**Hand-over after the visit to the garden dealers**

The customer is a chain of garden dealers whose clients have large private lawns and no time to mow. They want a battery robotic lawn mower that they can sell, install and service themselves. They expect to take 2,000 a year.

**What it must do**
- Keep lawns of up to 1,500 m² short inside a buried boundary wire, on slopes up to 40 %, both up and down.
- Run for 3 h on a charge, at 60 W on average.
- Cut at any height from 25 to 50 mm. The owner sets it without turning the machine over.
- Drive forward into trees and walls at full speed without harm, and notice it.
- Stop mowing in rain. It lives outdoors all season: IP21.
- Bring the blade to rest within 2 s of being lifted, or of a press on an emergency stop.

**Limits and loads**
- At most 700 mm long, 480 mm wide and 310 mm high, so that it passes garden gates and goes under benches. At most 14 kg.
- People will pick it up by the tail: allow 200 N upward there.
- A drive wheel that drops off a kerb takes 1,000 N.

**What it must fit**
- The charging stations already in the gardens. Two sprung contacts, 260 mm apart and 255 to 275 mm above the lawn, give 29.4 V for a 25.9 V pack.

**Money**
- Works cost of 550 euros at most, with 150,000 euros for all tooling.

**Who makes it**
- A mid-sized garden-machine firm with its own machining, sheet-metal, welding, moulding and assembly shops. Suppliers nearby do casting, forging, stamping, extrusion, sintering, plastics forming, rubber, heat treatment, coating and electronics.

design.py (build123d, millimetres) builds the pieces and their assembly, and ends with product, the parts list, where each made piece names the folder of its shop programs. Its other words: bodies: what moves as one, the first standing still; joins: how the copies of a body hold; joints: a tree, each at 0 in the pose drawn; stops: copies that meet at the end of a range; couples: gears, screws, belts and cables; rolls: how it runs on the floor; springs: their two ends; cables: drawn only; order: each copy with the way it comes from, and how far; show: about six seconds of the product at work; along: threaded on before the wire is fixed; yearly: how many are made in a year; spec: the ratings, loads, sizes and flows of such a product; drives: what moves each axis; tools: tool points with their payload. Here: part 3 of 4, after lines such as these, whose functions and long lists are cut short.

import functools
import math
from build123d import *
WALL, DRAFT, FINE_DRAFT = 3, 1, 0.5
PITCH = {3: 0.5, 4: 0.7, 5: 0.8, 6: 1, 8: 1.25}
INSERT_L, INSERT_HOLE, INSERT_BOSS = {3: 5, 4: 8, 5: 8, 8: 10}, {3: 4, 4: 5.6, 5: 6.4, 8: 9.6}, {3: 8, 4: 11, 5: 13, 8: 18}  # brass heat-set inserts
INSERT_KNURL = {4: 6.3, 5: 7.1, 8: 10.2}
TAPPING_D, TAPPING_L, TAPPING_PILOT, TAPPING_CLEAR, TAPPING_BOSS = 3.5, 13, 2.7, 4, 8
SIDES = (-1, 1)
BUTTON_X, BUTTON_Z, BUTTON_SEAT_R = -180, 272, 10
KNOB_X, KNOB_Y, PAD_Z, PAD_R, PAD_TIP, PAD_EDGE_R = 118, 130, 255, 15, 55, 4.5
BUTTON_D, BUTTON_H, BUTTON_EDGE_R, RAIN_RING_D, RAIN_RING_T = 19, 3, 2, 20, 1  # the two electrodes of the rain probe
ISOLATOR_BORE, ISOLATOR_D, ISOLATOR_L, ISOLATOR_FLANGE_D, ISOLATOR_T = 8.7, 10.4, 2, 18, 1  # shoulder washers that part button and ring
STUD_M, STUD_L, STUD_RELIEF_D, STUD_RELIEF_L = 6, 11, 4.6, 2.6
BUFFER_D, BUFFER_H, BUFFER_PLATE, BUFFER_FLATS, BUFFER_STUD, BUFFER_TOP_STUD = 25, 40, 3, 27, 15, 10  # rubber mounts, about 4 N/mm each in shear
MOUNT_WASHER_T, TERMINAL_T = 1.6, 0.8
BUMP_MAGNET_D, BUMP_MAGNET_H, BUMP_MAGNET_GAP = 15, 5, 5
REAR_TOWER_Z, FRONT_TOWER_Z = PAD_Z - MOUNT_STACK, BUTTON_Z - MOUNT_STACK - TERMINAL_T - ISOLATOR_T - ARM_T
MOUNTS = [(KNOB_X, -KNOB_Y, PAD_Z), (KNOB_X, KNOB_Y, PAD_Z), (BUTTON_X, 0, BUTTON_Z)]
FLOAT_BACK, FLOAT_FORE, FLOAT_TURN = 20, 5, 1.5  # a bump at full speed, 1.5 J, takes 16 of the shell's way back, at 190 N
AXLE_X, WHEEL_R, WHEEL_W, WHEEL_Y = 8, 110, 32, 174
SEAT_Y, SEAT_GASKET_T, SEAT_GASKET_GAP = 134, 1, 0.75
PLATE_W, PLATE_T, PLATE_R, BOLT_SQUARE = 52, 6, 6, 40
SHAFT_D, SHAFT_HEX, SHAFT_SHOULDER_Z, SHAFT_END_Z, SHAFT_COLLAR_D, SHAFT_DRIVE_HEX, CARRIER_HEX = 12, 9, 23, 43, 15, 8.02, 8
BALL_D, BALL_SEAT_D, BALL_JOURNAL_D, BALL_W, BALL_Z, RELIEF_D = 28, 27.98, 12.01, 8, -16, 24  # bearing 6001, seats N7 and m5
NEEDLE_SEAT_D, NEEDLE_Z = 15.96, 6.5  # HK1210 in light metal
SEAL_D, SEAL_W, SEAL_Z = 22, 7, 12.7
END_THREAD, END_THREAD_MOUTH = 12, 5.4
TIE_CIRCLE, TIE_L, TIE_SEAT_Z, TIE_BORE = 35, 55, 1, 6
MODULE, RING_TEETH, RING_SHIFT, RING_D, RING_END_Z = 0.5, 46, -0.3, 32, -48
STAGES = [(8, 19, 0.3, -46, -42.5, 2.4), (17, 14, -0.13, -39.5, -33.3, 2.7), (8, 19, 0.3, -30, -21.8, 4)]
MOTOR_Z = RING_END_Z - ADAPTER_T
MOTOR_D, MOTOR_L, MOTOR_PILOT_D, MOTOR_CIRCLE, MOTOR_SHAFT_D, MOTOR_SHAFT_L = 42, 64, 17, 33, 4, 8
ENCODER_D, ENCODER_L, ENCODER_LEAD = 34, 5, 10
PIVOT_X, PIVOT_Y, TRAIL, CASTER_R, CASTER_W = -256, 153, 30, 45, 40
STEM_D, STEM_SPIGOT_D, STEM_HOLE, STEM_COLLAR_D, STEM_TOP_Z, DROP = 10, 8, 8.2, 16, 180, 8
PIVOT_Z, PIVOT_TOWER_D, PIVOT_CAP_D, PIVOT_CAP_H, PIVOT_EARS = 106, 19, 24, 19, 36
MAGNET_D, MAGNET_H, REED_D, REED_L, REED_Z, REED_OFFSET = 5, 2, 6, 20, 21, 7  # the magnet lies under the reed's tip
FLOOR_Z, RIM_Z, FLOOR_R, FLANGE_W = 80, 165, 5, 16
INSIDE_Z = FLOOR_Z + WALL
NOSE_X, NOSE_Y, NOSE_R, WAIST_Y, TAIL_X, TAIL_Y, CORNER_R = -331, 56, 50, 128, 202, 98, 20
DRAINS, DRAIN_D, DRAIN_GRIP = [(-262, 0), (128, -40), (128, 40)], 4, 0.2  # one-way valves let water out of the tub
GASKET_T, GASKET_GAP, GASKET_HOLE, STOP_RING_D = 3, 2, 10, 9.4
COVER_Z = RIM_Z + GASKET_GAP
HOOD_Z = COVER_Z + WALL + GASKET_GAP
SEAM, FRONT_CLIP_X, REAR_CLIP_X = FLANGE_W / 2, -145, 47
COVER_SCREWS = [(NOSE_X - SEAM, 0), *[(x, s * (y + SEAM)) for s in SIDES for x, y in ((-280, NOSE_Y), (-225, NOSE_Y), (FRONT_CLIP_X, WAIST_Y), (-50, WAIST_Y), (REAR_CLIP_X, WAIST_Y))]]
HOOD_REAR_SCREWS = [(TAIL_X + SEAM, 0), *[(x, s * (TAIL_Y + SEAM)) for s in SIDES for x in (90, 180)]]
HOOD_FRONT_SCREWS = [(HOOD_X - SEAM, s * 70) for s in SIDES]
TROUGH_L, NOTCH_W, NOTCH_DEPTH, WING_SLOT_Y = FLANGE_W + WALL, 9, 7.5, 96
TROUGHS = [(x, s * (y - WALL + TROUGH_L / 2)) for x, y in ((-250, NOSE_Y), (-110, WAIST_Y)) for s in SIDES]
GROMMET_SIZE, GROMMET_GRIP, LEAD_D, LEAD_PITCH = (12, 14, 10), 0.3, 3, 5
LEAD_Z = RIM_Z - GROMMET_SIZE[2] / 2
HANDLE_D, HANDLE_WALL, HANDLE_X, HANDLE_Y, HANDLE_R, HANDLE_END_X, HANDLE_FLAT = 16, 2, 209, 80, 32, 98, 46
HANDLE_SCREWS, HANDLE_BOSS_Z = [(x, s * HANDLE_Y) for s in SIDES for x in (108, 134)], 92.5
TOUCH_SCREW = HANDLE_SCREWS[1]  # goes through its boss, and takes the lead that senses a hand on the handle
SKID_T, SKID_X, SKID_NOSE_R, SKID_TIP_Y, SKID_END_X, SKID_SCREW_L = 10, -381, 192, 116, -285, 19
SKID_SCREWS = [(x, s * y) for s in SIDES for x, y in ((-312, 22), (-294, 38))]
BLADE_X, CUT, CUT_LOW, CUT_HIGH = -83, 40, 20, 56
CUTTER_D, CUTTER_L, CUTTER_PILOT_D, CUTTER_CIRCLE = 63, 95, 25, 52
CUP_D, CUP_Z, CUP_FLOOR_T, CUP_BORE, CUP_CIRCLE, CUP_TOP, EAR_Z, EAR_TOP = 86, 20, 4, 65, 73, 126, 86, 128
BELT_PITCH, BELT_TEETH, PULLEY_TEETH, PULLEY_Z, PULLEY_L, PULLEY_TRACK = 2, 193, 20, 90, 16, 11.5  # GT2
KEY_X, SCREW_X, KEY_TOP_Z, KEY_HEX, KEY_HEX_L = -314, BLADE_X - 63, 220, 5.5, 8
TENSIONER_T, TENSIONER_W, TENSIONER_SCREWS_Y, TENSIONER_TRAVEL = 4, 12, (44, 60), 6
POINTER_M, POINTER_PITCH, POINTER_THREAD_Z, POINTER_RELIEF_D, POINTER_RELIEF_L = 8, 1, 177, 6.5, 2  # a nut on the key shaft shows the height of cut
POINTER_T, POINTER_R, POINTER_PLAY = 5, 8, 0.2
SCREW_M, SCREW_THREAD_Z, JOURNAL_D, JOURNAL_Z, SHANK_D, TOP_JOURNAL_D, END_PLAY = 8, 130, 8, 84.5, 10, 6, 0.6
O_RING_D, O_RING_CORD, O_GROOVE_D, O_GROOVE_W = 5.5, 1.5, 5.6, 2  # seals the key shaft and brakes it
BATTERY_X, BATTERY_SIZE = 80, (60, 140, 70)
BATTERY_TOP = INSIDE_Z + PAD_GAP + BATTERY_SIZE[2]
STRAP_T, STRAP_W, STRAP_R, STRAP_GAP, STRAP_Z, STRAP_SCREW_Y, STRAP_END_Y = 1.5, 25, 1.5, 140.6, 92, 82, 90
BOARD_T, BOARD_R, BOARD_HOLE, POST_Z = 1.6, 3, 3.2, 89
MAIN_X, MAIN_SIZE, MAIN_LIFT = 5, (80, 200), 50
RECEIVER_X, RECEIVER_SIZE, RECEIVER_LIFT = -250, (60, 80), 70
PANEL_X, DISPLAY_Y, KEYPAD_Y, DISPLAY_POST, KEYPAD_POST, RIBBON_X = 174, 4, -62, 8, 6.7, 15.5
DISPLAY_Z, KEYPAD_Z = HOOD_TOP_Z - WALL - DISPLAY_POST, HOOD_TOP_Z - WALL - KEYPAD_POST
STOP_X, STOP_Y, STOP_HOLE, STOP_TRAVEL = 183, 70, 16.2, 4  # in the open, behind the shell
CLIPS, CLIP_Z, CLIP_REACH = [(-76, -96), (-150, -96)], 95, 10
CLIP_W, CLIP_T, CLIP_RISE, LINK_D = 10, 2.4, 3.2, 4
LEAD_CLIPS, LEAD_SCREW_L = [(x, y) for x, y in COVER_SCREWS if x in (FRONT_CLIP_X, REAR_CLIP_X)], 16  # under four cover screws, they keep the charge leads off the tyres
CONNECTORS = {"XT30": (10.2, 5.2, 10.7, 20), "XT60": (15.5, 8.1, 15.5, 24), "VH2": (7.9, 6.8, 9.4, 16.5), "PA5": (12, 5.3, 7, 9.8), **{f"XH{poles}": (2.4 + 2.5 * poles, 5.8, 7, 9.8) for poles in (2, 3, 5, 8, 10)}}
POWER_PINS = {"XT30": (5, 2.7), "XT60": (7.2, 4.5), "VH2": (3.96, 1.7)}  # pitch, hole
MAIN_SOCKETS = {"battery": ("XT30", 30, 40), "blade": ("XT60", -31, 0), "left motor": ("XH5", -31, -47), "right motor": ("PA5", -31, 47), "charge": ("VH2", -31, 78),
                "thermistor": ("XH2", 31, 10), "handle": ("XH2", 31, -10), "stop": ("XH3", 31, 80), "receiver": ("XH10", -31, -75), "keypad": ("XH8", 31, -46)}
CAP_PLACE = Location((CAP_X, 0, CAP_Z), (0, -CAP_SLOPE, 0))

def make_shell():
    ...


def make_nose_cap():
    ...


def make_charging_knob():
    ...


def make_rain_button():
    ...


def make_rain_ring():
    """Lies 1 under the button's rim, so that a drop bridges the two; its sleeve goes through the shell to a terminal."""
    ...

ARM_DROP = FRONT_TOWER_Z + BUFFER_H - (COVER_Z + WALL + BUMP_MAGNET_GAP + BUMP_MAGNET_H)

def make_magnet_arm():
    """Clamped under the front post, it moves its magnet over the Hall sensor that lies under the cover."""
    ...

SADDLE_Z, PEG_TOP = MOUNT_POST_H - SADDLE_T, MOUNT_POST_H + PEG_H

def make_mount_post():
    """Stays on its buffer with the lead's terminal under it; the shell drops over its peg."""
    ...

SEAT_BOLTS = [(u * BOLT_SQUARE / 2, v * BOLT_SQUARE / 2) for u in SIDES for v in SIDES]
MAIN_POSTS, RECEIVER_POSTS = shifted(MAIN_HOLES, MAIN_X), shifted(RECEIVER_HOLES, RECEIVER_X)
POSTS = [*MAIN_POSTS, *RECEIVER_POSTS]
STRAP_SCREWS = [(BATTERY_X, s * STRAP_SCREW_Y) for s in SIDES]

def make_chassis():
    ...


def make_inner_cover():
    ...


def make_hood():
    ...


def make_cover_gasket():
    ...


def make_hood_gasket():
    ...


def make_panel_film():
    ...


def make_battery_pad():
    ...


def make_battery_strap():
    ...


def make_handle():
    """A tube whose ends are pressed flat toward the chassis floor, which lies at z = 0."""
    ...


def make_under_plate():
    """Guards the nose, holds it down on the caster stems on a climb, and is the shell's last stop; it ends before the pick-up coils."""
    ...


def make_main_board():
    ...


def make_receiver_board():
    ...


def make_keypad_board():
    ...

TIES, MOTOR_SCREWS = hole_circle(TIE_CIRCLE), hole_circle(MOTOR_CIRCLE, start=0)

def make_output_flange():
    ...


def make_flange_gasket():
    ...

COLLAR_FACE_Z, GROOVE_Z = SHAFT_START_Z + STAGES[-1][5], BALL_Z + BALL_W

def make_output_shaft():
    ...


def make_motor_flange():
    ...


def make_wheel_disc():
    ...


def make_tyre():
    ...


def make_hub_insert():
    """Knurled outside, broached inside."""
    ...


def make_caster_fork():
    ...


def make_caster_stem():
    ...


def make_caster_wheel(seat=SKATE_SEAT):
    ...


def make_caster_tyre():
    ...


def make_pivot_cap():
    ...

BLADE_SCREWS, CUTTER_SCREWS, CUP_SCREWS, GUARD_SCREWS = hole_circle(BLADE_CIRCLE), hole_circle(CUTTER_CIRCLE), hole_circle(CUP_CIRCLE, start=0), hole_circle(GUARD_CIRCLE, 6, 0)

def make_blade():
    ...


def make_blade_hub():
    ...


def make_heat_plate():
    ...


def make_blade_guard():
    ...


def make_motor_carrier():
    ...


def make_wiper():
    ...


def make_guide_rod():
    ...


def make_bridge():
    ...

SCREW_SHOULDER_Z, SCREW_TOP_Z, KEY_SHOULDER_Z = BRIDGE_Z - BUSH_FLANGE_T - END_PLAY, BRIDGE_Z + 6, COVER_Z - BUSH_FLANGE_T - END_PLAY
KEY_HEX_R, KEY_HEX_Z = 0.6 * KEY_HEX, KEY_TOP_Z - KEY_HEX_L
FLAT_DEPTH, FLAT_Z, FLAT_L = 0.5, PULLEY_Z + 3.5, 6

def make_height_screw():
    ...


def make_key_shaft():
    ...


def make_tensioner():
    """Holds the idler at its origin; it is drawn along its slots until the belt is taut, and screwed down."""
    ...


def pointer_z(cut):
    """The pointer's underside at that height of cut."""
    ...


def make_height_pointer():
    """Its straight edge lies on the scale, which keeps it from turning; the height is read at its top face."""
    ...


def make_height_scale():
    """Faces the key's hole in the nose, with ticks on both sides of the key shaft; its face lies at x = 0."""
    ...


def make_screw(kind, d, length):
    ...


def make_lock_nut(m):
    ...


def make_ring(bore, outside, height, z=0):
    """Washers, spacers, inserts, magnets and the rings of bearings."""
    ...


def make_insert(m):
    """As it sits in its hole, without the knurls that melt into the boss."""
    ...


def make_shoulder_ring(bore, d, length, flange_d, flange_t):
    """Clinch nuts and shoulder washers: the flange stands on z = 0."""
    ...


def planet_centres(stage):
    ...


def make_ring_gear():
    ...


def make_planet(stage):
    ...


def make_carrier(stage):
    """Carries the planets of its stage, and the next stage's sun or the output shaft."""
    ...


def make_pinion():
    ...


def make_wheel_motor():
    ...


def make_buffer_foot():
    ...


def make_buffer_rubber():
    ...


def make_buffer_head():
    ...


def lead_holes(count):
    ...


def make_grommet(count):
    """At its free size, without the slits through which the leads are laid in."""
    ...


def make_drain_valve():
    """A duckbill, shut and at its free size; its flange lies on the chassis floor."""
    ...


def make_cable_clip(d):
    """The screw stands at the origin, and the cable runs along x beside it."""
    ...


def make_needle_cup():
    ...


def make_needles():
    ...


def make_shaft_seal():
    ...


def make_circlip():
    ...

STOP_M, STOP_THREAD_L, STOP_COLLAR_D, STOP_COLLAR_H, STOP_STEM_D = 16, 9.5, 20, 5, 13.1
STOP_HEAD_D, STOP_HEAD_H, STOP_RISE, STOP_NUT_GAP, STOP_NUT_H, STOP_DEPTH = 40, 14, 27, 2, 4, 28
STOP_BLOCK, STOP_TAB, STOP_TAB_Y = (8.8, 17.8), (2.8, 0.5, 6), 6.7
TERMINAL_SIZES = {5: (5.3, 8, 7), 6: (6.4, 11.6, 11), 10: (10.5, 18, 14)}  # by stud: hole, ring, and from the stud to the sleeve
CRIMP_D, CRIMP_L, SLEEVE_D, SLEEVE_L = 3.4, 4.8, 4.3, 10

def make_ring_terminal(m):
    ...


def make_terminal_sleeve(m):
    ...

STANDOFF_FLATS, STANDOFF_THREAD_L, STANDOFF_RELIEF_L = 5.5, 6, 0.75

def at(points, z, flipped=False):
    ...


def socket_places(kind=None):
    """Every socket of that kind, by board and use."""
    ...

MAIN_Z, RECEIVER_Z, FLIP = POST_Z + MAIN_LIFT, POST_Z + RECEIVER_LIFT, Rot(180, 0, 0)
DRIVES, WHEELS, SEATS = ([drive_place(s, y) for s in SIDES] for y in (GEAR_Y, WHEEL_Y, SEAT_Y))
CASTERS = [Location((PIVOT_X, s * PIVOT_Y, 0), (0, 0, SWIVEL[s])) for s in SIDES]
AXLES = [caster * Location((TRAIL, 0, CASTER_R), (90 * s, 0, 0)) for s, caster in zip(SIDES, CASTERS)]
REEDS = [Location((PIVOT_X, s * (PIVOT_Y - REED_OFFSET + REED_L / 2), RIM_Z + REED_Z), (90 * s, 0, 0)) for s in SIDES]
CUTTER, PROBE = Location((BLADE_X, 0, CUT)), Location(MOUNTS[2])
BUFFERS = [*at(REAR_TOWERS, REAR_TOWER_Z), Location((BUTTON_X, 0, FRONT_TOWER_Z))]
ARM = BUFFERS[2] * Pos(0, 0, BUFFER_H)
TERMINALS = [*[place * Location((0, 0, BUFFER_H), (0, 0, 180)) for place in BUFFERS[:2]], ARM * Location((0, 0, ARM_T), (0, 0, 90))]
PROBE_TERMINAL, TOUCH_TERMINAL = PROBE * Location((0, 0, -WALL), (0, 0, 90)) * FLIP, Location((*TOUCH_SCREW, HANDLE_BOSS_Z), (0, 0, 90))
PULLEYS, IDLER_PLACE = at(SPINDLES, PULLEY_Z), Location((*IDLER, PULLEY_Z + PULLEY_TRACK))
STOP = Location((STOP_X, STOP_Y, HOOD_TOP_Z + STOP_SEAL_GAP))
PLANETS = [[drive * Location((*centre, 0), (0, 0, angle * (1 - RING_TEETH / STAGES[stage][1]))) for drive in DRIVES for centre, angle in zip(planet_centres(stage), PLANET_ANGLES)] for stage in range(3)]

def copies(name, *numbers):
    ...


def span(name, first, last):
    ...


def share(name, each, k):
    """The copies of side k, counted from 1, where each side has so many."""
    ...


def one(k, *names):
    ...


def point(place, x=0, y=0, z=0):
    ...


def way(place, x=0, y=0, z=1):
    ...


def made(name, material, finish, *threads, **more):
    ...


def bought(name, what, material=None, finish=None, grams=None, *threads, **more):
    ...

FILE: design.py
def thread(male, m, z0, z1, x=0, y=0, pitch=None):
    return {"male": male, "d": m, "pitch": pitch or PITCH[m], "from": [x, y, z0], "to": [x, y, z1]}


def put(names, towards=(0, 0, 1), travel=120):
    return {"put": [names] if isinstance(names, str) else names, "from": list(towards), "travel": travel}


def group(name, first, steps, towards=(0, 0, 1), travel=150):
    """Builds a unit aside, then fits it."""
    return [{"group": name, "steps": [{"put": [first] if isinstance(first, str) else first}, *steps]}, put("@" + name, towards, travel)]


def plugged(board, use, aside=0):
    """A cable's end in the plug of that socket, heading away from it."""
    kind, place = socket_places()[board, use]
    return ["chassis", point(place, 0, aside, CONNECTORS[kind][3]), way(place)]


def in_trough(trough, aside=0):
    """A lead's way in through a grommet."""
    x, y = TROUGHS[trough]
    s = math.copysign(1, y)
    return [((x + aside, y + s * end * (TROUGH_L / 2 + 1), LEAD_Z), (0, -s, 0)) for end in (1, -1)]


def crimped(body, place, m):
    """A lead's end in a ring terminal, heading away from it."""
    return [body, point(place, TERMINAL_SIZES[m][2] + SLEEVE_L, 0, SLEEVE_D / 2), way(place, 1, 0, 0)]


def cable(d, finish, *through):
    """The last end is given like the first, heading out of its terminal."""
    *run, (body, end, heading) = [stop if isinstance(stop[0], str) else ["chassis", *stop] for stop in through]
    return {"d": d, "finish": finish, "through": [[b, list(p), list(h)] for b, p, h in [*run, (body, end, [-v for v in heading])]]}


ABOVE, BELOW, FORE, AFT = (0, 0, 1), (0, 0, -1), (-1, 0, 0), (1, 0, 0)
GEAR_SET = "planetary gear set 32 mm, three stages, 169:1, 4.5 Nm"
WHEEL_MOTOR, BLADE_MOTOR = "brushed DC motor 42 mm, 24 V 30 W, 7300 rpm, with Hall encoder", "brushed DC motor 63 mm, 24 V 120 W, 3500 rpm, sealed ball bearings"
NEEDLE_BEARING, BUFFER = "drawn cup needle bearing HK1210, 12 x 16 x 10", "soft rubber buffer mount 25 x 40 M6, 45 Shore A, hexagon plates 27 across flats, studs 15 and 10 mm"
STOP_BUTTON, TERMINAL = "emergency stop button 16 mm, 40 mm head, twist release, 1 NC, IP65 with sealing washer", "crimp ring terminal M{}, red, AWG 22-16 (0.25-1.65 mm2)"
PULLEY, IDLER_PULLEY = "timing pulley GT2, 20 teeth, 6 mm belt, bore 8, one set screw", "idler pulley GT2, 20 teeth, 6 mm belt, on two ball bearings, bore 3"
BUSH, SKATE_BEARING = "flanged plain bush {} x {} x {}, flange {}, plastic", "ball bearing 608-2RS, 8 x 22 x 7, stainless"
INSERT = "brass heat-set insert M{} x {}, {} over its knurls, for a hole of {}"
STANDOFF, STANDOFF_STUD = "male-female hexagon standoff M3 x {} + 6, 5.5 across flats, brass", thread(True, 3, -STANDOFF_RELIEF_L, -STANDOFF_THREAD_L)
CONNECTOR_NAMES = {"XT30": "XT30, 2 poles, 15 A", "XT60": "XT60, 2 poles, 30 A", "VH2": "JST VH, 2 poles, 10 A", "PA5": "JST PA, 5 poles, 3 A", **{kind: f"JST XH, {kind[2:]} poles, 3 A" for kind in CONNECTORS if "XH" in kind}}
STAINLESS, BLACK = "stainless steel", "black plastic"
GEAR_PARTS = lambda k: [*one(k, "Ring gear", "First carrier", "Second carrier"), *[c for stage in ("First", "Second", "Third") for c in share(f"{stage} planet", 3, k)]]

pieces = {
    **made("Shell", "ASA", "#0a8cf0 plastic"),
    **made("Nose cap", "rubber EPDM", "black rubber"),
    **made("Charging knob", "phosphor bronze", "bronze", thread(True, STUD_M, -STUD_L, -STUD_RELIEF_L)),
    **made("Rain button", "stainless steel 303", STAINLESS, thread(True, STUD_M, -STUD_L, -STUD_RELIEF_L)),
    **made("Rain ring", "stainless steel 303", STAINLESS),
    **made("Magnet arm", "stainless steel 304", STAINLESS),
    **made("Mount post", "brass C360", "brass", thread(False, STUD_M, 0, PEG_TOP)),
    **made("Chassis", "ABS", BLACK),
    **made("Inner cover", "ABS", BLACK),
    **made("Hood", "ASA", BLACK),
    **made("Cover gasket", "foam", "black rubber"),
    **made("Hood gasket", "foam", "black rubber"),
    **made("Panel film", "PET", "clear", flexible=True),
    **made("Battery pad", "foam", "dark grey rubber"),
    **made("Battery strap", "stainless steel 304", STAINLESS),
    **made("Handle", "stainless steel 304", STAINLESS),
    **made("Under-plate", "mild steel S235", "black paint"),
    **made("Main board", "FR4", "green"),
    **made("Receiver board", "FR4", "green"),
    **made("Keypad board", "FR4", "green"),
    **made("Output flange", "aluminium A356", "aluminium"),
    **made("Flange gasket", "rubber NBR", "black rubber"),
    **made("Output shaft", "case-hardening steel 16MnCr5", "blackened steel"),
    **made("Motor flange", "aluminium 6061-T6", "aluminium"),
    **made("Wheel disc", "PA6-GF30", "dark grey plastic"),
    **made("Tyre", "rubber EPDM", "black rubber"),
    **made("Hub insert", "stainless steel 303", STAINLESS),
    **made("Caster fork", "stainless steel 304", STAINLESS),
    **made("Caster stem", "stainless steel 304", STAINLESS),
    **made("Caster wheel", "PA6-GF30", BLACK),
    **made("Caster tyre", "rubber EPDM", "black rubber"),
    **made("Pivot cap", "ABS", BLACK),
    **made("Blade", "stainless steel 420", STAINLESS),
    **made("Blade hub", "aluminium 6061-T6", "aluminium"),
    **made("Heat plate", "aluminium 5052-H32", "aluminium"),
    **made("Blade guard", "ABS", BLACK),
    **made("Motor carrier", "PA6-GF30", BLACK),
    **made("Wiper", "felt", "grey felt"),
    **made("Guide rod", "stainless steel 303", STAINLESS),
    **made("Bridge", "stainless steel 304", STAINLESS),
    **made("Height screw", "stainless steel 303", STAINLESS, thread(True, SCREW_M, SCREW_THREAD_Z, SCREW_SHOULDER_Z)),
    **made("Key shaft", "stainless steel 303", STAINLESS, thread(True, POINTER_M, POINTER_THREAD_Z, KEY_HEX_Z, pitch=POINTER_PITCH)),
    **made("Tensioner", "stainless steel 304", STAINLESS, thread(False, 3, 0, TENSIONER_T)),
    **made("Height pointer", "acetal (POM)", "white plastic", thread(False, POINTER_M, 0, POINTER_T, pitch=POINTER_PITCH)),
    **made("Height scale", "stainless steel 304", STAINLESS),
    **bought("Wheel motor", WHEEL_MOTOR, "steel", "zinc steel", 300, *[thread(False, 3, 0, -5, *hole) for hole in MOTOR_SCREWS]),
    **bought("Wheel rotor", WHEEL_MOTOR, "hardened steel", "bright steel", 110),
    **bought("Blade motor", BLADE_MOTOR, "steel", "black paint", 850, *[thread(False, 5, CUP_Z, CUP_Z + 10, *hole) for hole in CUTTER_SCREWS]),
    **bought("Blade rotor", BLADE_MOTOR, "hardened steel", "bright steel", 400, thread(False, 5, 0.5, END_THREAD + 1.5)),
    **bought("Ring gear", GEAR_SET, "steel", "bright steel", 119),
    **bought("Pinion", GEAR_SET, "hardened steel", "bright steel", 2),
    **bought("First planet", GEAR_SET, "acetal (POM)", "white plastic", 0.3),
    **bought("Second planet", GEAR_SET, "acetal (POM)", "white plastic", 0.3),
    **bought("Third planet", GEAR_SET, "hardened steel", "bright steel", 3.8),
    **bought("First carrier", GEAR_SET, "hardened steel", "bright steel", 10),
    **bought("Second carrier", GEAR_SET, "hardened steel", "bright steel", 9),
    **bought("Third carrier", GEAR_SET, "hardened steel", "bright steel", 11),
    **bought("Shaft bearing 2RS outer", "BEARING 6001"),
    **bought("Shaft bearing 2RS inner", "BEARING 6001"),
    **bought("Caster bearing 2RS outer", SKATE_BEARING, STAINLESS, STAINLESS, 8.5),
    **bought("Caster bearing 2RS inner", SKATE_BEARING, STAINLESS, STAINLESS, 3.5),
    **bought("Needle cup", NEEDLE_BEARING, "case-hardened sheet steel", "bright steel", 2.5),
    **bought("Needles", NEEDLE_BEARING, "bearing steel 100Cr6", "bright steel", 2.1),
    **bought("Shaft seal", "rotary shaft seal 12 x 22 x 7, type A, nbr", "rubber", "black rubber", 4.1),
    **bought("Circlip", "shaft circlip DIN 471 12 x 1, groove 11.5 x 1.1", "spring steel", "blackened spring steel", 0.5),
    **bought("Stem clip", "DIN6799 8"),
    **bought("Guide bush", BUSH.format(10, 12, 10, 18), "filled pa6 with solid lubricant", "dark grey plastic", 0.7),
    **bought("Spindle bush", BUSH.format(8, 10, 5.5, 15), "filled pa6 with solid lubricant", "dark grey plastic", 0.4),
    **bought("Bridge bush", BUSH.format(6, 8, 4, 12), "filled pa6 with solid lubricant", "dark grey plastic", 0.2),
    **bought("Pulley", PULLEY, "aluminium 6061", "aluminium", 4.7, {"male": False, "d": 3, "pitch": PITCH[3], "from": [4, 0, FLAT_Z - PULLEY_Z], "to": [8, 0, FLAT_Z - PULLEY_Z]}),
    **bought("Pulley screw", "ISO4026 M3x4"),
    **bought("Belt", f"timing belt round-tooth 2 mm, 6 wide, endless, {BELT_TEETH * BELT_PITCH} long, {BELT_TEETH} teeth", "rubber", "black rubber", 2.8, flexible=True),
    **bought("Idler hub", IDLER_PULLEY, "steel", "bright steel", 1),
    **bought("Idler wheel", IDLER_PULLEY, "aluminium 6061", "aluminium", 3),
    **bought("Buffer foot", BUFFER, "zinc steel", "zinc steel", 18, thread(True, STUD_M, 0, -BUFFER_STUD)),
    **bought("Buffer rubber", BUFFER, "rubber, 45 shore a", "black rubber", 19, flexible=True),
    **bought("Buffer head", BUFFER, "zinc steel", "zinc steel", 17, thread(True, STUD_M, BUFFER_H, BUFFER_H + BUFFER_TOP_STUD)),
    **{name: facts for ring, sleeve, m, grams in (("Ring terminal", "Terminal sleeve", STUD_M, 0.9), ("Probe terminal", "Probe sleeve", 10, 1.5), ("Touch terminal", "Touch sleeve", 5, 0.5))
       for name, facts in {**bought(ring, TERMINAL.format(m), "copper, tinned", "tin", grams), **bought(sleeve, TERMINAL.format(m), "pvc", "red plastic", 0.08)}.items()},
    **bought("Isolator", f"nylon shoulder washer {ISOLATOR_BORE} x {ISOLATOR_D} x {ISOLATOR_L}, flange {ISOLATOR_FLANGE_D} x {ISOLATOR_T}", "pa6", BLACK, 0.3),
    **bought("Single grommet", f"slit cable entry grommet for one lead of {LEAD_D} mm, EPDM", "rubber EPDM", "black rubber", 1.9),
    **bought("Double grommet", f"slit cable entry grommet for two leads of {LEAD_D} mm, EPDM", "rubber EPDM", "black rubber", 1.8),
    **bought("Drain valve", f"duckbill drain valve for a hole of {DRAIN_D} mm, silicone", "silicone", "black rubber", 0.07),
    **bought("O-ring", f"ORING {O_RING_D}x{O_RING_CORD}"),
    **bought("Cable clip", "nylon P-clip 4 mm, 10 wide, M4, black", "pa6", BLACK, 0.6, flexible=True),
    **bought("Lead clip", "nylon P-clip 3 mm, 10 wide, M4, black", "pa6", BLACK, 0.6, flexible=True),
    **bought("Bump magnet", f"MAGNET {BUMP_MAGNET_D}x{BUMP_MAGNET_H}"),
    **bought("Lift sensor", f"reed proximity sensor {REED_D} x {REED_L}, normally open, 0.5 A, with lead", "pbt", BLACK, 3),
    **bought("Magnet", f"MAGNET {MAGNET_D}x{MAGNET_H}"),
    **bought("Battery", "lithium-ion battery pack 7S3P, 25.9 V 9.0 Ah, with protection circuit and thermistor", "lithium-ion cells", "blue plastic", 1200),
    **bought("Display", "character LCD module 1602, 16 x 2, 80 x 36, 5 V", "glass-filled epoxy board", "dark green", 33),
    **bought("Stop body", STOP_BUTTON, "pa6", BLACK, 5, thread(True, STOP_M, -STOP_THREAD_L, -0.5, pitch=1)),
    **bought("Stop head", STOP_BUTTON, "pa6", "red plastic", 10),
    **bought("Stop washer", STOP_BUTTON, "rubber NBR", "black rubber", 0.2),
    **bought("Stop nut", STOP_BUTTON, "pa6", "grey plastic", 1.5, thread(False, STOP_M, -5.9, -STOP_NUT_GAP, pitch=1)),
    **bought("Stop contacts", STOP_BUTTON, "pa6", "grey plastic", 5),
    **{name: facts for kind, what in CONNECTOR_NAMES.items() for half, word in (("socket", "board header"), ("plug", "cable plug")) for name, facts in bought(f"{kind} {half}", f"{word} {what}", "pa6", "yellow plastic" if "XT" in kind else "white plastic", 1).items()},
    **bought("Main standoff", STANDOFF.format(MAIN_LIFT), "brass", "brass", 11, STANDOFF_STUD, thread(False, 3, MAIN_LIFT, MAIN_LIFT - STANDOFF_THREAD_L)),
    **bought("Receiver standoff", STANDOFF.format(RECEIVER_LIFT), "brass", "brass", 15, STANDOFF_STUD, thread(False, 3, RECEIVER_LIFT, RECEIVER_LIFT - STANDOFF_THREAD_L)),
    **bought("Inner spacer", "aluminium round spacer 12 x 8.2 x 26", "aluminium", "aluminium", 4.2),
    **bought("Outer spacer", "aluminium round spacer 12 x 8.2 x 4", "aluminium", "aluminium", 0.7),
    **bought("Axle washer", "large washer ISO7093 M8, 24 x 2, stainless", STAINLESS, STAINLESS, 6.2),
    **bought("Wheel washer", "penny washer M5, 25 x 1.5, stainless", STAINLESS, STAINLESS, 5.5),
    **bought("Blade washer", "large washer ISO7093 M5, 15 x 1, stainless", STAINLESS, STAINLESS, 1.2),
    **bought("Buffer washer", "ISO7089 M6", finish=STAINLESS),
    # The M5 screws, the set screws, those of guard and idler, those in the gearmotors and the upper studs of the buffers have a locking patch on their thread
    **{name: {"bought": what, "finish": STAINLESS} for name, what in {
        "Tie screw": f"ISO4762 M3x{TIE_L}", "Motor screw": "ISO10642 M3x12", "Gearbox screw": "ISO4762 M5x16", "Wheel screw": "ISO7380 M5x12", "Blade screw": "ISO7380 M5x12", "Cutter screw": "ISO7380 M5x12", "Rod screw": "ISO7380 M5x12",
        "Handle screw": "ISO7380 M5x12", "Hub set screw": "ISO4026 M5x12", "Axle bolt": "ISO4017 M8x70", "Axle nut": "ISO7040 M8", "Buffer nut": "ISO7040 M6", "Touch nut": "ISO7040 M5", "Touch screw": "ISO7380 M5x25",
        "Guard screw": "ISO7380 M4x8", "Guard nut": "CLINCH M4", "Idler screw": "ISO4762 M3x16",
        "Board screw": "ISO7045 M3x6", "Long hood screw": "ISO7045 M4x16", "Short hood screw": "ISO7045 M4x10", "Strap screw": "ISO7045 M4x8", "Panel screw": "TAPPING 2.2x6.5", "Long cover screw": f"TAPPING {TAPPING_D}x{LEAD_SCREW_L}",
        "Plate screw": f"TAPPING {TAPPING_D}x{SKID_SCREW_L}", **{f"{what} screw": f"TAPPING {TAPPING_D}x{TAPPING_L}" for what in ("Cover", "Cup", "Cap", "Clip", "Tensioner", "Scale")}}.items()},
    **bought("Post insert", f"INSERT M3x{INSERT_L[3]}"),
    **{name: facts for piece, m, grams in (("Chassis insert", 4, 1), ("Cover insert", 4, 1), ("Gearbox insert", 5, 1.1), ("Handle insert", 5, 1.1), ("Height nut", SCREW_M, 2.4))
       for name, facts in bought(piece, INSERT.format(m, INSERT_L[m], INSERT_KNURL[m], INSERT_HOLE[m]), "brass", "brass", grams, thread(False, m, 0, -INSERT_L[m])).items()},
}

bodies = {
    "chassis": [],
    "shell": [*one(1, "Shell", "Nose cap", "Rain button", "Rain ring", "Probe terminal", "Probe sleeve", "Magnet arm", "Bump magnet"), *copies("Isolator", 1, 2), *copies("Charging knob", 1, 2),
              *[c for k in (1, 2, 3) for c in one(k, "Mount post", "Ring terminal", "Terminal sleeve", "Buffer head")]],
    "carrier": [*one(1, "Motor carrier", "Height nut", "Blade motor", "Heat plate", "Blade guard"), *span("Guide bush", 5, 6), *span("Cutter screw", 1, 4), *span("Cup screw", 1, 4), *span("Guard nut", 1, 6), *span("Guard screw", 1, 6)],
    "blade": ["Blade rotor-1", "Blade hub-1", "Blade-1", "Hub set screw-1", "Blade washer-1", *span("Blade screw", 1, 5)],
    "key shaft": one(1, "Key shaft", "Pulley", "Pulley screw", "O-ring"),
    "height screw": ["Height screw-1", *one(2, "Pulley", "Pulley screw")],
    "idler": ["Idler wheel-1"],
    "pointer": ["Height pointer-1"],
    "stop head": ["Stop head-1"],
}
CUT_PER_DEGREE = -PITCH[SCREW_M] / 360
KEY_RANGE = [(CUT_HIGH - CUT) / CUT_PER_DEGREE, (CUT_LOW - CUT) / CUT_PER_DEGREE]
joints = [
    {"name": "cut height", "type": "slide", "on": "chassis", "moves": "carrier", "at": [BLADE_X, 0, CUT + EAR_Z], "axis": [0, 0, 1], "range": [CUT_LOW - CUT, CUT_HIGH - CUT]},
    {"name": "blade", "type": "hinge", "on": "carrier", "moves": "blade", "at": [BLADE_X, 0, CUT + CUP_Z], "axis": [0, 0, 1]},
    {"name": "height key", "type": "hinge", "on": "chassis", "moves": "key shaft", "at": [KEY_X, 0, PULLEY_Z], "axis": [0, 0, 1], "range": KEY_RANGE, "holds_by": ["O-ring-1", "Spindle bush-3"]},
    {"name": "height screw", "type": "hinge", "on": "chassis", "moves": "height screw", "at": [SCREW_X, 0, PULLEY_Z], "axis": [0, 0, 1]},
    {"name": "idler", "type": "hinge", "on": "chassis", "moves": "idler", "at": point(IDLER_PLACE), "axis": [0, 0, 1]},
    {"name": "pointer", "type": "slide", "on": "chassis", "moves": "pointer", "at": [KEY_X, 0, pointer_z(CUT)], "axis": [0, 0, 1], "range": [pointer_z(cut) - pointer_z(CUT) for cut in (CUT_LOW, CUT_HIGH)]},
    # The buffers let the shell give every way; listed are its slide along x and the swing of its nose
    {"name": "float", "type": "turn-slide", "on": "chassis", "moves": "shell", "at": [KNOB_X, 0, REAR_TOWER_Z + BUFFER_H / 2], "axis": [1, 0, 0], "about": [0, 0, 1], "range": {"slide": [-FLOAT_FORE, FLOAT_BACK], "turn": [-FLOAT_TURN, FLOAT_TURN]}},
    # The stop button latches when pressed and is twisted free; only its stroke is listed
    {"name": "stop", "type": "slide", "on": "chassis", "moves": "stop head", "at": point(STOP), "axis": [0, 0, -1], "range": [0, STOP_TRAVEL], "holds_by": ["Stop head-1", "Stop body-1"]},
]

couples = [
    {"follows": "height screw", "drive": "height key", "between": ["Pulley-2", "Pulley-1"], "belt": "Belt-1"},
    {"follows": "cut height", "drive": "height screw", "ratio": CUT_PER_DEGREE, "between": ["Height nut-1", "Height screw-1"]},
    {"follows": "idler", "drive": "height key", "between": ["Idler wheel-1", "Pulley-1"], "belt": "Belt-1"},
    {"follows": "pointer", "drive": "height key", "ratio": -POINTER_PITCH / 360, "between": ["Height pointer-1", "Key shaft-1"]},
]
GROMMETS, VALVES = [*span("Single grommet", 1, 3), "Double grommet-1"], span("Drain valve", 1, len(DRAINS))
joins = [
    ["Nose cap-1", "Shell-1", "press"], ["Panel film-1", "Hood-1", "glue"], ["Wiper-1", "Chassis-1", "glue"], ["Battery pad-1", "Chassis-1", "glue"], ["Bump magnet-1", "Magnet arm-1", "glue"],
    ["Rain ring-1", "Shell-1", "glue"],  # bedded in MS-polymer sealant, which takes up the shell's play; the sleeve's end stays bare
    ["Height nut-1", "Motor carrier-1", "press"], ["Bridge bush-1", "Bridge-1", "press"], ["Spindle bush-3", "Inner cover-1", "press"], ["Stop contacts-1", "Stop body-1", "press"],
    *[[c, "Chassis-1", "press"] for c in [*span("Post insert", 1, len(POSTS)), *span("Chassis insert", 1, 7), *span("Gearbox insert", 1, 8), *span("Handle insert", 1, 4), *span("Guide bush", 1, 4), *span("Spindle bush", 1, 2), *GROMMETS, *VALVES]],
    *[[c, "Motor carrier-1", "press"] for c in span("Guide bush", 5, 6)],
    *[[c, "Heat plate-1", "press"] for c in span("Guard nut", 1, 6)],
    *[[c, "Inner cover-1", "press"] for c in copies("Cover insert", 1, 2)],
]
SOCKETS = {"main": [], "receiver": [], "keypad": []}
for kind in CONNECTORS:
    for n, (name, _) in enumerate(socket_places(kind), 1):
        SOCKETS[name].append(f"{kind} socket-{n}")
        joins += [[f"{kind} socket-{n}", f"{name.capitalize()} board-1", "solder"], [f"{kind} plug-{n}", f"{kind} socket-{n}", "press"]]
PLUGS = {name: [c.replace("socket", "plug") for c in sockets] for name, sockets in SOCKETS.items()}
drives = [{"joint": "blade", "by": ["Blade motor-1", "Blade rotor-1"], "rated": 0.33, "peak": 0.7, "speed": 21000}]
gearmotor_steps, caster_steps, wheel_steps = [], [], []

for k, (s, side) in enumerate(zip(SIDES, ("left", "right")), 1):
    drive, axle = DRIVES[k - 1], AXLES[k - 1]
    wheel, rotor, caster, roller = (f"{side} {what}" for what in ("wheel", "rotor", "caster", "caster wheel"))
    on_axle = {"type": "hinge", "on": "chassis", "axis": [0, 1, 0]}
    bodies[wheel] = one(k, "Output shaft", "Third carrier", "Shaft bearing 2RS inner", "Circlip", "Needles", "Hub insert", "Wheel disc", "Tyre", "Wheel washer", "Wheel screw")
    bodies[rotor] = one(k, "Wheel rotor", "Pinion")
    joints += [{"name": wheel, "moves": wheel, "at": point(drive), **on_axle}, {"name": rotor, "moves": rotor, "at": point(drive, z=MOTOR_Z), **on_axle}]
    drives.append({"joint": wheel, "by": one(k, "Wheel motor", "Wheel rotor"), "rated": 4.5, "peak": 6.7, "speed": 260})
    # Each stage's sun is the stage before it
    train = [(rotor, "Pinion"), (f"{side} first carrier", "First carrier"), (f"{side} second carrier", "Second carrier"), (wheel, "Third carrier")]
    for stage, word in reversed(list(enumerate(("First", "Second", "Third")))):
        (sun_body, sun_piece), (carrier, carrier_piece), (sun_teeth, planet_teeth, _, z, *_) = train[stage], train[stage + 1], STAGES[stage]
        if stage:
            bodies[sun_body] = one(k, sun_piece)
            joints.append({"name": sun_body, "moves": sun_body, "at": point(drive, z=z), **on_axle})
        couples.append({"follows": sun_body, "drive": carrier, "ratio": 1 + RING_TEETH / sun_teeth, "between": one(k, sun_piece, carrier_piece), "unit": True})
        for n, (copy, centre) in enumerate(zip(share(f"{word} planet", 3, k), planet_centres(stage)), 1):
            planet = f"{side} {word.lower()} planet {n}"
            bodies[planet] = [copy]
            joints.append({"name": planet, "type": "hinge", "on": carrier, "moves": planet, "at": point(drive, *centre, z), "axis": [0, 1, 0]})
            couples.append({"follows": planet, "drive": carrier, "ratio": -RING_TEETH / planet_teeth, "between": [copy, f"{carrier_piece}-{k}"], "unit": True})
    bodies[caster] = [*one(k, "Caster fork", "Caster stem", "Stem clip", "Magnet", "Axle bolt", "Axle nut", "Inner spacer"), *[c for name in ("Axle washer", "Outer spacer", "Caster bearing 2RS inner") for c in share(name, 2, k)]]
    bodies[roller] = [*one(k, "Caster wheel", "Caster tyre"), *share("Caster bearing 2RS outer", 2, k)]
    joints += [{"name": caster, "type": "turn-slide", "on": "chassis", "moves": caster, "at": [PIVOT_X, s * PIVOT_Y, PIVOT_Z], "axis": [0, 0, 1], "range": {"slide": [-DROP, 0]}, "lifted": True, "holds_by": "load"},
               {"name": roller, "type": "hinge", "on": caster, "moves": roller, "at": point(axle), "axis": way(axle, z=-s)}]
    joins += [[*one(k, a, b), how] for a, b, how in [
        ("Needle cup", "Output flange", "press"), ("Shaft seal", "Output flange", "press"), ("Shaft bearing 2RS outer", "Output flange", "press"), ("Shaft bearing 2RS inner", "Output shaft", "press"),
        ("Circlip", "Output shaft", "snap"), ("Third carrier", "Output shaft", "press"), ("Pinion", "Wheel rotor", "glue"), ("Wheel disc", "Hub insert", "overmould"), ("Tyre", "Wheel disc", "overmould"), ("Caster tyre", "Caster wheel", "overmould"),
        ("Caster stem", "Caster fork", "weld"), ("Magnet", "Caster stem", "glue"), ("Lift sensor", "Pivot cap", "glue")]]  # the stem is TIG-welded from below
    joins += [[c, f"Caster wheel-{k}", "press"] for c in share("Caster bearing 2RS outer", 2, k)]
    out, inward, off, on = way(drive), way(drive, z=-1), way(axle), way(axle, z=-1)
    gearmotor_steps += [put(f"Flange gasket-{k}", out, 30), *group(f"{side} gearmotor", f"Output flange-{k}", [
        put(one(k, "Needle cup", "Needles"), inward, 40),
        *group(f"{side} shaft", f"Output shaft-{k}", [put(one(k, "Shaft bearing 2RS inner", "Shaft bearing 2RS outer"), out, 70), put(f"Circlip-{k}", out, 60), put(f"Third carrier-{k}", inward, 20)], inward, 70),
        put(f"Shaft seal-{k}", out, 40), put(GEAR_PARTS(k), inward, 40),
        *group(f"{side} motor", f"Motor flange-{k}", [*group(f"{side} pinion", one(k, "Wheel motor", "Wheel rotor"), [put(f"Pinion-{k}", out, 20)], inward, 20), put(share("Motor screw", 4, k), out, 20)], inward, 30),
        put(share("Tie screw", 4, k), out, 70)], out, 150), put(share("Gearbox screw", 4, k), out, 30)]
    inner, outer = ([f"Caster bearing 2RS {ring}-{n}" for ring in ("inner", "outer")] for n in (2 * k - 1, 2 * k))
    caster_steps += [*group(caster, f"Caster fork-{k}", [
        put(f"Caster stem-{k}", ABOVE, 10), put(f"Magnet-{k}", ABOVE, 10),
        *group(roller, f"Caster wheel-{k}", [put(f"Caster tyre-{k}", off, 50), put(inner, on, 15), put(f"Inner spacer-{k}", off, 40), put(outer, off, 15), put(f"Outer spacer-{2 * k - 1}", on, 10), put(f"Outer spacer-{2 * k}", off, 10)], BELOW, 70),
        put(f"Axle washer-{2 * k}", off, 10), put(f"Axle bolt-{k}", off, 80), put(f"Axle washer-{2 * k - 1}", on, 20), put(f"Axle nut-{k}", on, 20)], BELOW, 110),
        put(f"Stem clip-{k}", way(CASTERS[k - 1], y=1, z=0), 20), *group(f"{side} pivot cap", f"Pivot cap-{k}", [put(f"Lift sensor-{k}", ABOVE, 20)], ABOVE, 30)]
    wheel_steps += [*group(wheel, f"Hub insert-{k}", [put(f"Wheel disc-{k}", out, 40), put(f"Tyre-{k}", out, 50)], out, 50), put(f"Wheel washer-{k}", out, 30), put(f"Wheel screw-{k}", out, 30)]


def buffer_steps(k):
    return [put(one(k, "Buffer foot", "Buffer rubber", "Buffer head"), ABOVE, 30), put(f"Buffer washer-{k}", BELOW, 90), put(f"Buffer nut-{k}", BELOW, 90)]


def spindle_steps(name, k, *more):
    return group(name.lower(), f"{name}-1", [put(f"Pulley-{k}", BELOW, 30), put(f"Pulley screw-{k}", AFT, 10), *more])


order = [
    {"put": ["Chassis-1"]},
    put([*span("Post insert", 1, len(POSTS)), *span("Chassis insert", 1, 7), *span("Spindle bush", 1, 2), *copies("Guide bush", 2, 4), *VALVES, "Wiper-1", "Battery pad-1"]),
    put([*span("Handle insert", 1, 4), *copies("Guide bush", 1, 3)], BELOW, 40),
    *[put(share("Gearbox insert", 4, k), way(seat), 20) for k, seat in enumerate(SEATS, 1)],
    *gearmotor_steps,
    put("Handle-1", BELOW, 20), put([*span("Handle screw", 1, 3), "Touch screw-1"], BELOW, 30), put(one(1, "Touch terminal", "Touch sleeve")), put("Touch nut-1"),
    put(copies("Guide rod", 1, 2)), put(copies("Rod screw", 1, 2), BELOW, 30),
    *spindle_steps("Key shaft", 1, put("O-ring-1", ABOVE, 60)), *spindle_steps("Height screw", 2),
    *group("tensioner", "Tensioner-1", [put(one(1, "Idler hub", "Idler wheel"), ABOVE, 20), put("Idler screw-1", ABOVE, 20)]), {"put": ["Belt-1"], "in_place": "threaded"}, put(copies("Tensioner screw", 1, 2)),
    *group("cutter", "Motor carrier-1", [put(["Height nut-1", "Guide bush-6"], ABOVE, 20), put("Guide bush-5", BELOW, 20)]),
    *group("heat plate", "Heat plate-1", [put(span("Guard nut", 1, 6), ABOVE, 10)], BELOW, 30), put(span("Cup screw", 1, 4), BELOW, 30),
    put(["Blade motor-1", "Blade rotor-1"], ABOVE, 140), put(span("Cutter screw", 1, 4), BELOW, 30),
    *group("bridge", "Bridge-1", [put("Bridge bush-1", BELOW, 10)], ABOVE, 30), put(copies("Rod screw", 3, 4), ABOVE, 30),
    *caster_steps, put(span("Cap screw", 1, 4), ABOVE, 30),
    put("Under-plate-1", BELOW, 30), put(span("Plate screw", 1, 4), BELOW, 30),
    put([*span("Main standoff", 1, len(MAIN_POSTS)), *span("Receiver standoff", 1, 4), *copies("Cable clip", 1, 2)]), put(copies("Clip screw", 1, 2)),
    *group("main board", "Main board-1", [put(SOCKETS["main"], ABOVE, 20)]), *group("receiver board", "Receiver board-1", [put(SOCKETS["receiver"], BELOW, 20), put(PLUGS["receiver"], BELOW, 20)]),
    put(span("Board screw", 1, len(POSTS))), put("Battery-1"), put("Battery strap-1"), put(copies("Strap screw", 1, 2)), put([*PLUGS["main"], *GROMMETS]),
    put("Cover gasket-1"),
    *group("inner cover", "Inner cover-1", [put(copies("Cover insert", 1, 2), ABOVE, 20), put("Spindle bush-3", BELOW, 20), *buffer_steps(3)]),
    put(span("Cover screw", 1, len(COVER_SCREWS) - len(LEAD_CLIPS))), put(span("Lead clip", 1, len(LEAD_CLIPS))), put(span("Long cover screw", 1, len(LEAD_CLIPS))),
    put("Height pointer-1", ABOVE, 40), put("Height scale-1", AFT, 10), put(copies("Scale screw", 1, 2)), put("Hood gasket-1"),
    *group("hood", "Hood-1", [put(["Panel film-1"], ABOVE, 10), put("Display-1", BELOW, 50), *group("keypad", "Keypad board-1", [put(SOCKETS["keypad"], BELOW, 20), put(PLUGS["keypad"], BELOW, 20)], BELOW, 50),
                              put(span("Panel screw", 1, 8), BELOW, 40), put("Stop washer-1", ABOVE, 10), put(["Stop body-1", "Stop head-1"], ABOVE, 20), put("Stop nut-1", BELOW, 40), put("Stop contacts-1", BELOW, 40)]),
    put([*span("Long hood screw", 1, 5), *copies("Short hood screw", 1, 2)]), *buffer_steps(1), *buffer_steps(2),
    put("Blade hub-1", BELOW, 30), put("Hub set screw-1", AFT, 20), put("Blade guard-1", BELOW, 40), put(span("Guard screw", 1, 6), BELOW, 40),
    put("Blade-1", BELOW, 20), put("Blade washer-1", BELOW, 20), put(span("Blade screw", 1, 5), BELOW, 20),
    *wheel_steps,
    *group("magnet arm", "Magnet arm-1", [put("Bump magnet-1", BELOW, 10)], ABOVE, 20),
    *[put(one(k, "Ring terminal", "Terminal sleeve"), ABOVE, 20) for k in (1, 2, 3)], put(span("Mount post", 1, 3), ABOVE, 20), put("Isolator-1", ABOVE, 10), put(one(1, "Probe terminal", "Probe sleeve"), ABOVE, 10),
    put("Shell-1", ABOVE, 240), put("Rain ring-1", ABOVE, 10), put("Isolator-2", ABOVE, 10), put(["Rain button-1", *copies("Charging knob", 1, 2)], ABOVE, 20), put("Nose cap-1", way(CAP_PLACE), 20),
]

# Rails: battery, 25.9 V 9.0 Ah, through a 15 A fuse and an XT30. Logic, 5 V 0.3 A and 3.3 V, from a step-down converter that is fed through a 1 A fuse and
# the stop button, which is also the main switch, or from the station. Charge, 29.4 V 2.3 A, from the knobs through a fuse, a transistor and a diode:
# it flows only while the controller, which reads the pack's thermistor and voltage, holds that transistor on.
# Blade motor, by its own lead and an XT60: behind the 40 A safety relay, and chopped at 10 A by a comparator. At rest the relay brakes it through 0.22 ohm, 30 A at most.
# That relay's coil is fed through the stop button, and is cut in hardware when either caster hangs for 0.2 s, the mower lies over, or a hand touches the handle.
# Wheel motors, by their own leads: each has a 3.15 A fuse, an H-bridge that limits the current to 2.1 A and reports it, and an encoder; with these a blocked or
# slipping wheel is found, forward or in reverse. Their two relays drop with the stop button and short the windings, which brakes the mower on a slope.
# Lift sensors, rain probe, pick-up coils and the Hall sensor that reads the shell's shift: receiver board, then the receiver link. Keys and display: keypad board, then the keypad link.
# Cores are AWG 26, 1 across, in the two links, which are laced bundles, and at the lift sensors; AWG 22 in the other XH plugs and the PA plug, and AWG 16 in the rest.
# The leads of blade motor, lift sensors and thermistor have two cores, those of the wheel motors five, the links ten and eight and the display's ribbon twelve;
# each is drawn as one cable, and the rain lead as its two cores without their sheath
BLACK_LEAD, GREY_LEAD, RED_LEAD = "black rubber", "grey plastic", "red plastic"
CORE_D = LEAD_D / 2


def charge_lead(side, finish, *inside):
    """Its slack for the shell's float lies between the terminal and the rear clip."""
    k = SIDES.index(side)
    x, y = TROUGHS[2 + k]
    seam, front_x, z = side * (WAIST_Y + SEAM), FRONT_CLIP_X + CLIP_REACH, COVER_Z + WALL + CLIP_RISE
    rear = [((REAR_CLIP_X + end * CLIP_W / 2, seam - side * CLIP_REACH, z), FORE) for end in (1, -1)]
    front = [((front_x, seam + side * end * CLIP_W / 2, z), (0, side, 0)) for end in (-1, 1)]
    return cable(LEAD_D, finish, crimped("shell", TERMINALS[k], STUD_M), ((66, side * 127, 220), BELOW), ((76, side * 125, 188), BELOW), *rear, ((-20, side * 122, z), FORE), ((front_x + 15, side * 117, z), FORE),
                 *front, (((front_x + x) / 2, y + side * 23, (z + LEAD_Z) / 2), (1, 0, -0.5)), *in_trough(2 + k), *inside,
                 plugged("main", "charge", side * POWER_PINS["VH2"][0] / 2))


def rain_core(place, m, aside):
    x = TROUGHS[1][0] + LEAD_PITCH / 2 + aside * CORE_D / 2
    return cable(CORE_D, GREY_LEAD, crimped("shell", place, m), ((BUTTON_X - 12 + aside, 62, 240), (-0.6, 1, -0.5)), ((x + 12, 96, 205), (-0.7, 0, -1)), ((x, 86, 172), BELOW), *in_trough(1, x - TROUGHS[1][0]),
                 ((x, 43, 149), BELOW), ((x, 34, 138), (0, -1, 0)), plugged("receiver", "rain", aside * 1.25))


cables = [
    *[cable(3, lead, ((BATTERY_X - 19, 40 + aside, BATTERY_TOP), ABOVE), ((48, 40 + aside, 176), FORE), plugged("main", "battery", aside)) for lead, aside in ((RED_LEAD, 2.5), (BLACK_LEAD, -2.5))],
    cable(2.5, GREY_LEAD, ((BATTERY_X - 20, 10, BATTERY_TOP), ABOVE), ((48, 10, 168), FORE), plugged("main", "thermistor")),
    cable(CORE_D, GREY_LEAD, crimped("chassis", TOUCH_TERMINAL, 5), ((130, -46, 108), ABOVE), ((124, -24, 150), ABOVE), ((108, -10, 164), FORE), ((48, -10, 164), FORE), plugged("main", "handle")),
    cable(4.5, BLACK_LEAD, ["carrier", (BLADE_X, 0, CUT + CUP_Z + CUTTER_L), ABOVE], ((-54, 0, 194), AFT), plugged("main", "blade")),
    *[cable(CORE_D, GREY_LEAD, (point(STOP, -STOP_BLOCK[0] / 2, s * STOP_TAB_Y, -STOP_DEPTH - STOP_TAB[2]), BELOW), ((168, STOP_Y + s * 4, 142), FORE), ((118, 78 + s * 2.5, 163), FORE), ((50, 80 + s * 2.5, 163), FORE), plugged("main", "stop", s * 2.5)) for s in SIDES],
    cable(4, GREY_LEAD, plugged("keypad", "main"), ((144, KEYPAD_Y, 150), FORE), ((108, -52, 163), FORE), ((52, -46, 166), FORE), plugged("main", "keypad")),
    cable(1, GREY_LEAD, ((PANEL_X + RIBBON_X, DISPLAY_Y - 13, DISPLAY_Z - BOARD_T), BELOW), ((PANEL_X + RIBBON_X, -35, 160), (0, -1, 0)), ((PANEL_X + RIBBON_X, KEYPAD_Y, KEYPAD_Z - BOARD_T), BELOW)),
    cable(LINK_D, GREY_LEAD, plugged("main", "receiver"), ((-40, -80, 166), (-1, -0.35, 0)), ((-54, -86, 150), BELOW), ((-54, -86, 114), BELOW), *[((x + end * CLIP_W / 2, y + CLIP_REACH, CLIP_Z + CLIP_RISE), FORE) for x, y in CLIPS for end in (1, -1)],
          ((-178, -56, 112), (-0.5, 1, 0.3)), ((-208, -14, 126), (-1, 1, 0)), plugged("receiver", "main")),
    charge_lead(1, RED_LEAD, ((-88, 98, 160), (1, -0.4, 0)), ((-42, 81, 176), AFT)),
    charge_lead(-1, BLACK_LEAD, ((-88, -98, 160), (1, 0.4, 0)), ((-40, -84, 184), AFT), ((-14, -56, 186), (0, 1, 0)), ((-14, 48, 186), (0, 1, 0))),
    rain_core(TERMINALS[2], STUD_M, -1), rain_core(PROBE_TERMINAL, 10, 1),
]
for k, (s, side, drive, reed) in enumerate(zip(SIDES, ("left", "right"), DRIVES, REEDS)):
    lead_z, lead_y, aside = WHEEL_R - s * ENCODER_LEAD, MAIN_SOCKETS[f"{side} motor"][2], lead_holes(1 + k)[0]
    lead_x = TROUGHS[k][0] + aside
    cables += [
        cable(4.5, BLACK_LEAD, (point(drive, 0, ENCODER_LEAD, MOTOR_Z - MOTOR_L - ENCODER_L), way(drive, z=-1)), ((-6.5, -s * 5, lead_z), FORE), *[((-21.5, s * y, lead_z), (0, s, 0)) for y in (10, 30)],
              ((-38, lead_y, lead_z), FORE), *[((-56, lead_y, z), ABOVE) for z in (lead_z + 18, 151)], ((-41, lead_y, 166), AFT), plugged("main", f"{side} motor")),
        cable(LEAD_D, GREY_LEAD, (point(reed, z=REED_L), way(reed)), ((lead_x, s * 88, 168), (0, -s, -1)), *in_trough(k, aside), ((lead_x, s * 42.5, 150.5), BELOW), ((lead_x, s * 33.5, 140), (0, -s, 0)), plugged("receiver", f"{side} lift")),
    ]

if __name__ == "__main__":
    shell, nose_cap, knob, button, mount_post = make_shell(), make_nose_cap(), make_charging_knob(), make_rain_button(), make_mount_post()
    rain_ring, magnet_arm, heat_plate = make_rain_ring(), make_magnet_arm(), make_heat_plate()
    tensioner, height_pointer, height_scale = make_tensioner(), make_height_pointer(), make_height_scale()
    chassis, cover, hood, cover_gasket, hood_gasket, film = make_chassis(), make_inner_cover(), make_hood(), make_cover_gasket(), make_hood_gasket(), make_panel_film()
    battery_pad, strap, handle, under_plate = make_battery_pad(), make_battery_strap(), make_handle(), make_under_plate()
    main_board, receiver_board, keypad_board = make_main_board(), make_receiver_board(), make_keypad_board()
    output_flange, flange_gasket, output_shaft, motor_flange = make_output_flange(), make_flange_gasket(), make_output_shaft(), make_motor_flange()
    wheel_disc, tyre, hub_insert = make_wheel_disc(), make_tyre(), make_hub_insert()
    fork, stem, caster_wheel, caster_tyre, pivot_cap = make_caster_fork(), make_caster_stem(), make_caster_wheel(), make_caster_tyre(), make_pivot_cap()
    blade, blade_hub, guard, motor_carrier, wiper = make_blade(), make_blade_hub(), make_blade_guard(), make_motor_carrier(), make_wiper()
    guide_rod, bridge, height_screw, key_shaft = make_guide_rod(), make_bridge(), make_height_screw(), make_key_shaft()
    tapping, button_screw = make_screw("TAPPING", TAPPING_D, TAPPING_L), make_screw("ISO7380", 5, 12)
    isolator = make_shoulder_ring(ISOLATOR_BORE, ISOLATOR_D, ISOLATOR_L, ISOLATOR_FLANGE_D, ISOLATOR_T)
    GASKET_SINK = (GASKET_T - GASKET_GAP) / 2
    assembly = Compound(children=[
        Location((0, 0, 0)) * chassis,  # Chassis-1
        Location((0, 0, 0)) * shell,  # Shell-1
        CAP_PLACE * nose_cap,  # Nose cap-1
        *[Location(mount) * knob for mount in MOUNTS[:2]],  # Charging knob
        PROBE * Pos(0, 0, RAIN_RING_T + ISOLATOR_T) * button,  # Rain button-1
        PROBE * rain_ring,  # Rain ring-1
        *[PROBE * place * isolator for place in (Pos(0, 0, -WALL - TERMINAL_T) * FLIP, Pos(0, 0, RAIN_RING_T))],  # Isolator
        PROBE_TERMINAL * make_ring_terminal(10),  # Probe terminal-1
        PROBE_TERMINAL * make_terminal_sleeve(10),  # Probe sleeve-1
        ARM * magnet_arm,  # Magnet arm-1
        ARM * Pos(RECEIVER_X - BUTTON_X, 0, -ARM_DROP) * FLIP * make_ring(0, BUMP_MAGNET_D, BUMP_MAGNET_H),  # Bump magnet-1
        *[place * make_buffer_foot() for place in BUFFERS],  # Buffer foot
        *[place * make_buffer_rubber() for place in BUFFERS],  # Buffer rubber
        *[place * make_buffer_head() for place in BUFFERS],  # Buffer head
        *[place * make_ring_terminal(STUD_M) for place in TERMINALS],  # Ring terminal
        *[place * make_terminal_sleeve(STUD_M) for place in TERMINALS],  # Terminal sleeve
        *[place * Pos(0, 0, TERMINAL_T) * mount_post for place in TERMINALS],  # Mount post
        *[place * Pos(0, 0, -WALL) * FLIP * make_ring(6.4, 12, MOUNT_WASHER_T) for place in BUFFERS],  # Buffer washer
        *[place * Pos(0, 0, -WALL - MOUNT_WASHER_T) * FLIP * make_lock_nut(STUD_M) for place in BUFFERS],  # Buffer nut
        Location((0, 0, 0)) * cover,  # Inner cover-1
        Location((0, 0, 0)) * hood,  # Hood-1
        Location((0, 0, RIM_Z - GASKET_SINK)) * cover_gasket,  # Cover gasket-1
        Location((0, 0, COVER_Z + WALL - GASKET_SINK)) * hood_gasket,  # Hood gasket-1
        *[place * tapping for place in at([p for p in COVER_SCREWS if p not in LEAD_CLIPS], COVER_Z + WALL)],  # Cover screw
        *[Location((x, y, COVER_Z + WALL), (0, 0, -90 if x == FRONT_CLIP_X else 180 * (y > 0))) * make_cable_clip(LEAD_D) for x, y in LEAD_CLIPS],  # Lead clip
        *[place * make_screw("TAPPING", TAPPING_D, LEAD_SCREW_L) for place in at(LEAD_CLIPS, COVER_Z + WALL + CLIP_T)],  # Long cover screw
        *[place * make_screw("ISO7045", 4, 16) for place in at(HOOD_REAR_SCREWS, HOOD_Z + WALL)],  # Long hood screw
        *[place * make_screw("ISO7045", 4, 10) for place in at(HOOD_FRONT_SCREWS, HOOD_Z + WALL)],  # Short hood screw
        *[place * make_insert(4) for place in [*at(HOOD_REAR_SCREWS, COVER_Z), *at(STRAP_SCREWS, STRAP_Z)]],  # Chassis insert
        *[place * make_insert(4) for place in at(HOOD_FRONT_SCREWS, HOOD_Z)],  # Cover insert
        *[place * make_grommet(1) for place in at([TROUGHS[0], *TROUGHS[2:]], LEAD_Z)],  # Single grommet
        Location((*TROUGHS[1], LEAD_Z)) * make_grommet(2),  # Double grommet-1
        *[place * make_drain_valve() for place in at(DRAINS, INSIDE_Z)],  # Drain valve
        Location((0, 0, FLOOR_Z)) * handle,  # Handle-1
        *[place * make_insert(5) for place in at(HANDLE_SCREWS, FLOOR_Z, True)],  # Handle insert
        *[place * button_screw for place in at([p for p in HANDLE_SCREWS if p != TOUCH_SCREW], FLOOR_Z - 2 * HANDLE_WALL, True)],  # Handle screw
        Location((*TOUCH_SCREW, FLOOR_Z - 2 * HANDLE_WALL)) * FLIP * make_screw("ISO7380", 5, 25),  # Touch screw-1
        TOUCH_TERMINAL * make_ring_terminal(5),  # Touch terminal-1
        TOUCH_TERMINAL * make_terminal_sleeve(5),  # Touch sleeve-1
        TOUCH_TERMINAL * Pos(0, 0, TERMINAL_T) * make_lock_nut(5),  # Touch nut-1
        Location((0, 0, FLOOR_Z)) * under_plate,  # Under-plate-1
        *[place * make_screw("TAPPING", TAPPING_D, SKID_SCREW_L) for place in at(SKID_SCREWS, FLOOR_Z - SKID_T, True)],  # Plate screw
        *[place * output_flange for place in DRIVES],  # Output flange
        *[place * Pos(0, 0, (SEAT_GASKET_GAP - SEAT_GASKET_T) / 2) * flange_gasket for place in SEATS],  # Flange gasket
        *[place * Pos(bolt) * make_insert(5) for place in SEATS for bolt in SEAT_BOLTS],  # Gearbox insert
        *[place * Pos(*bolt, PLATE_T) * make_screw("ISO4762", 5, 16) for place in DRIVES for bolt in SEAT_BOLTS],  # Gearbox screw
        *[place * output_shaft for place in DRIVES],  # Output shaft
        *[place * Pos(0, 0, BALL_Z) * make_ring(17.1, BALL_D, BALL_W) for place in DRIVES],  # Shaft bearing 2RS outer
        *[place * Pos(0, 0, BALL_Z) * make_ring(SHAFT_D, 17.1, BALL_W) for place in DRIVES],  # Shaft bearing 2RS inner
        *[place * Pos(0, 0, GROOVE_Z) * make_circlip() for place in DRIVES],  # Circlip
        *[place * Pos(0, 0, NEEDLE_Z) * make_needle_cup() for place in DRIVES],  # Needle cup
        *[place * Pos(0, 0, NEEDLE_Z) * make_needles() for place in DRIVES],  # Needles
        *[place * Pos(0, 0, SEAL_Z + SEAL_W) * FLIP * make_shaft_seal() for place in DRIVES],  # Shaft seal
        *[place * make_ring_gear() for place in DRIVES],  # Ring gear
        *[place * make_carrier(0) for place in DRIVES],  # First carrier
        *[place * make_carrier(1) for place in DRIVES],  # Second carrier
        *[place * make_carrier(2) for place in DRIVES],  # Third carrier
        *[place * make_planet(0) for place in PLANETS[0]],  # First planet
        *[place * make_planet(1) for place in PLANETS[1]],  # Second planet
        *[place * make_planet(2) for place in PLANETS[2]],  # Third planet
        *[place * make_pinion() for place in DRIVES],  # Pinion
        *[place * motor_flange for place in DRIVES],  # Motor flange
        *[place * Pos(0, 0, MOTOR_Z) * make_wheel_motor() for place in DRIVES],  # Wheel motor
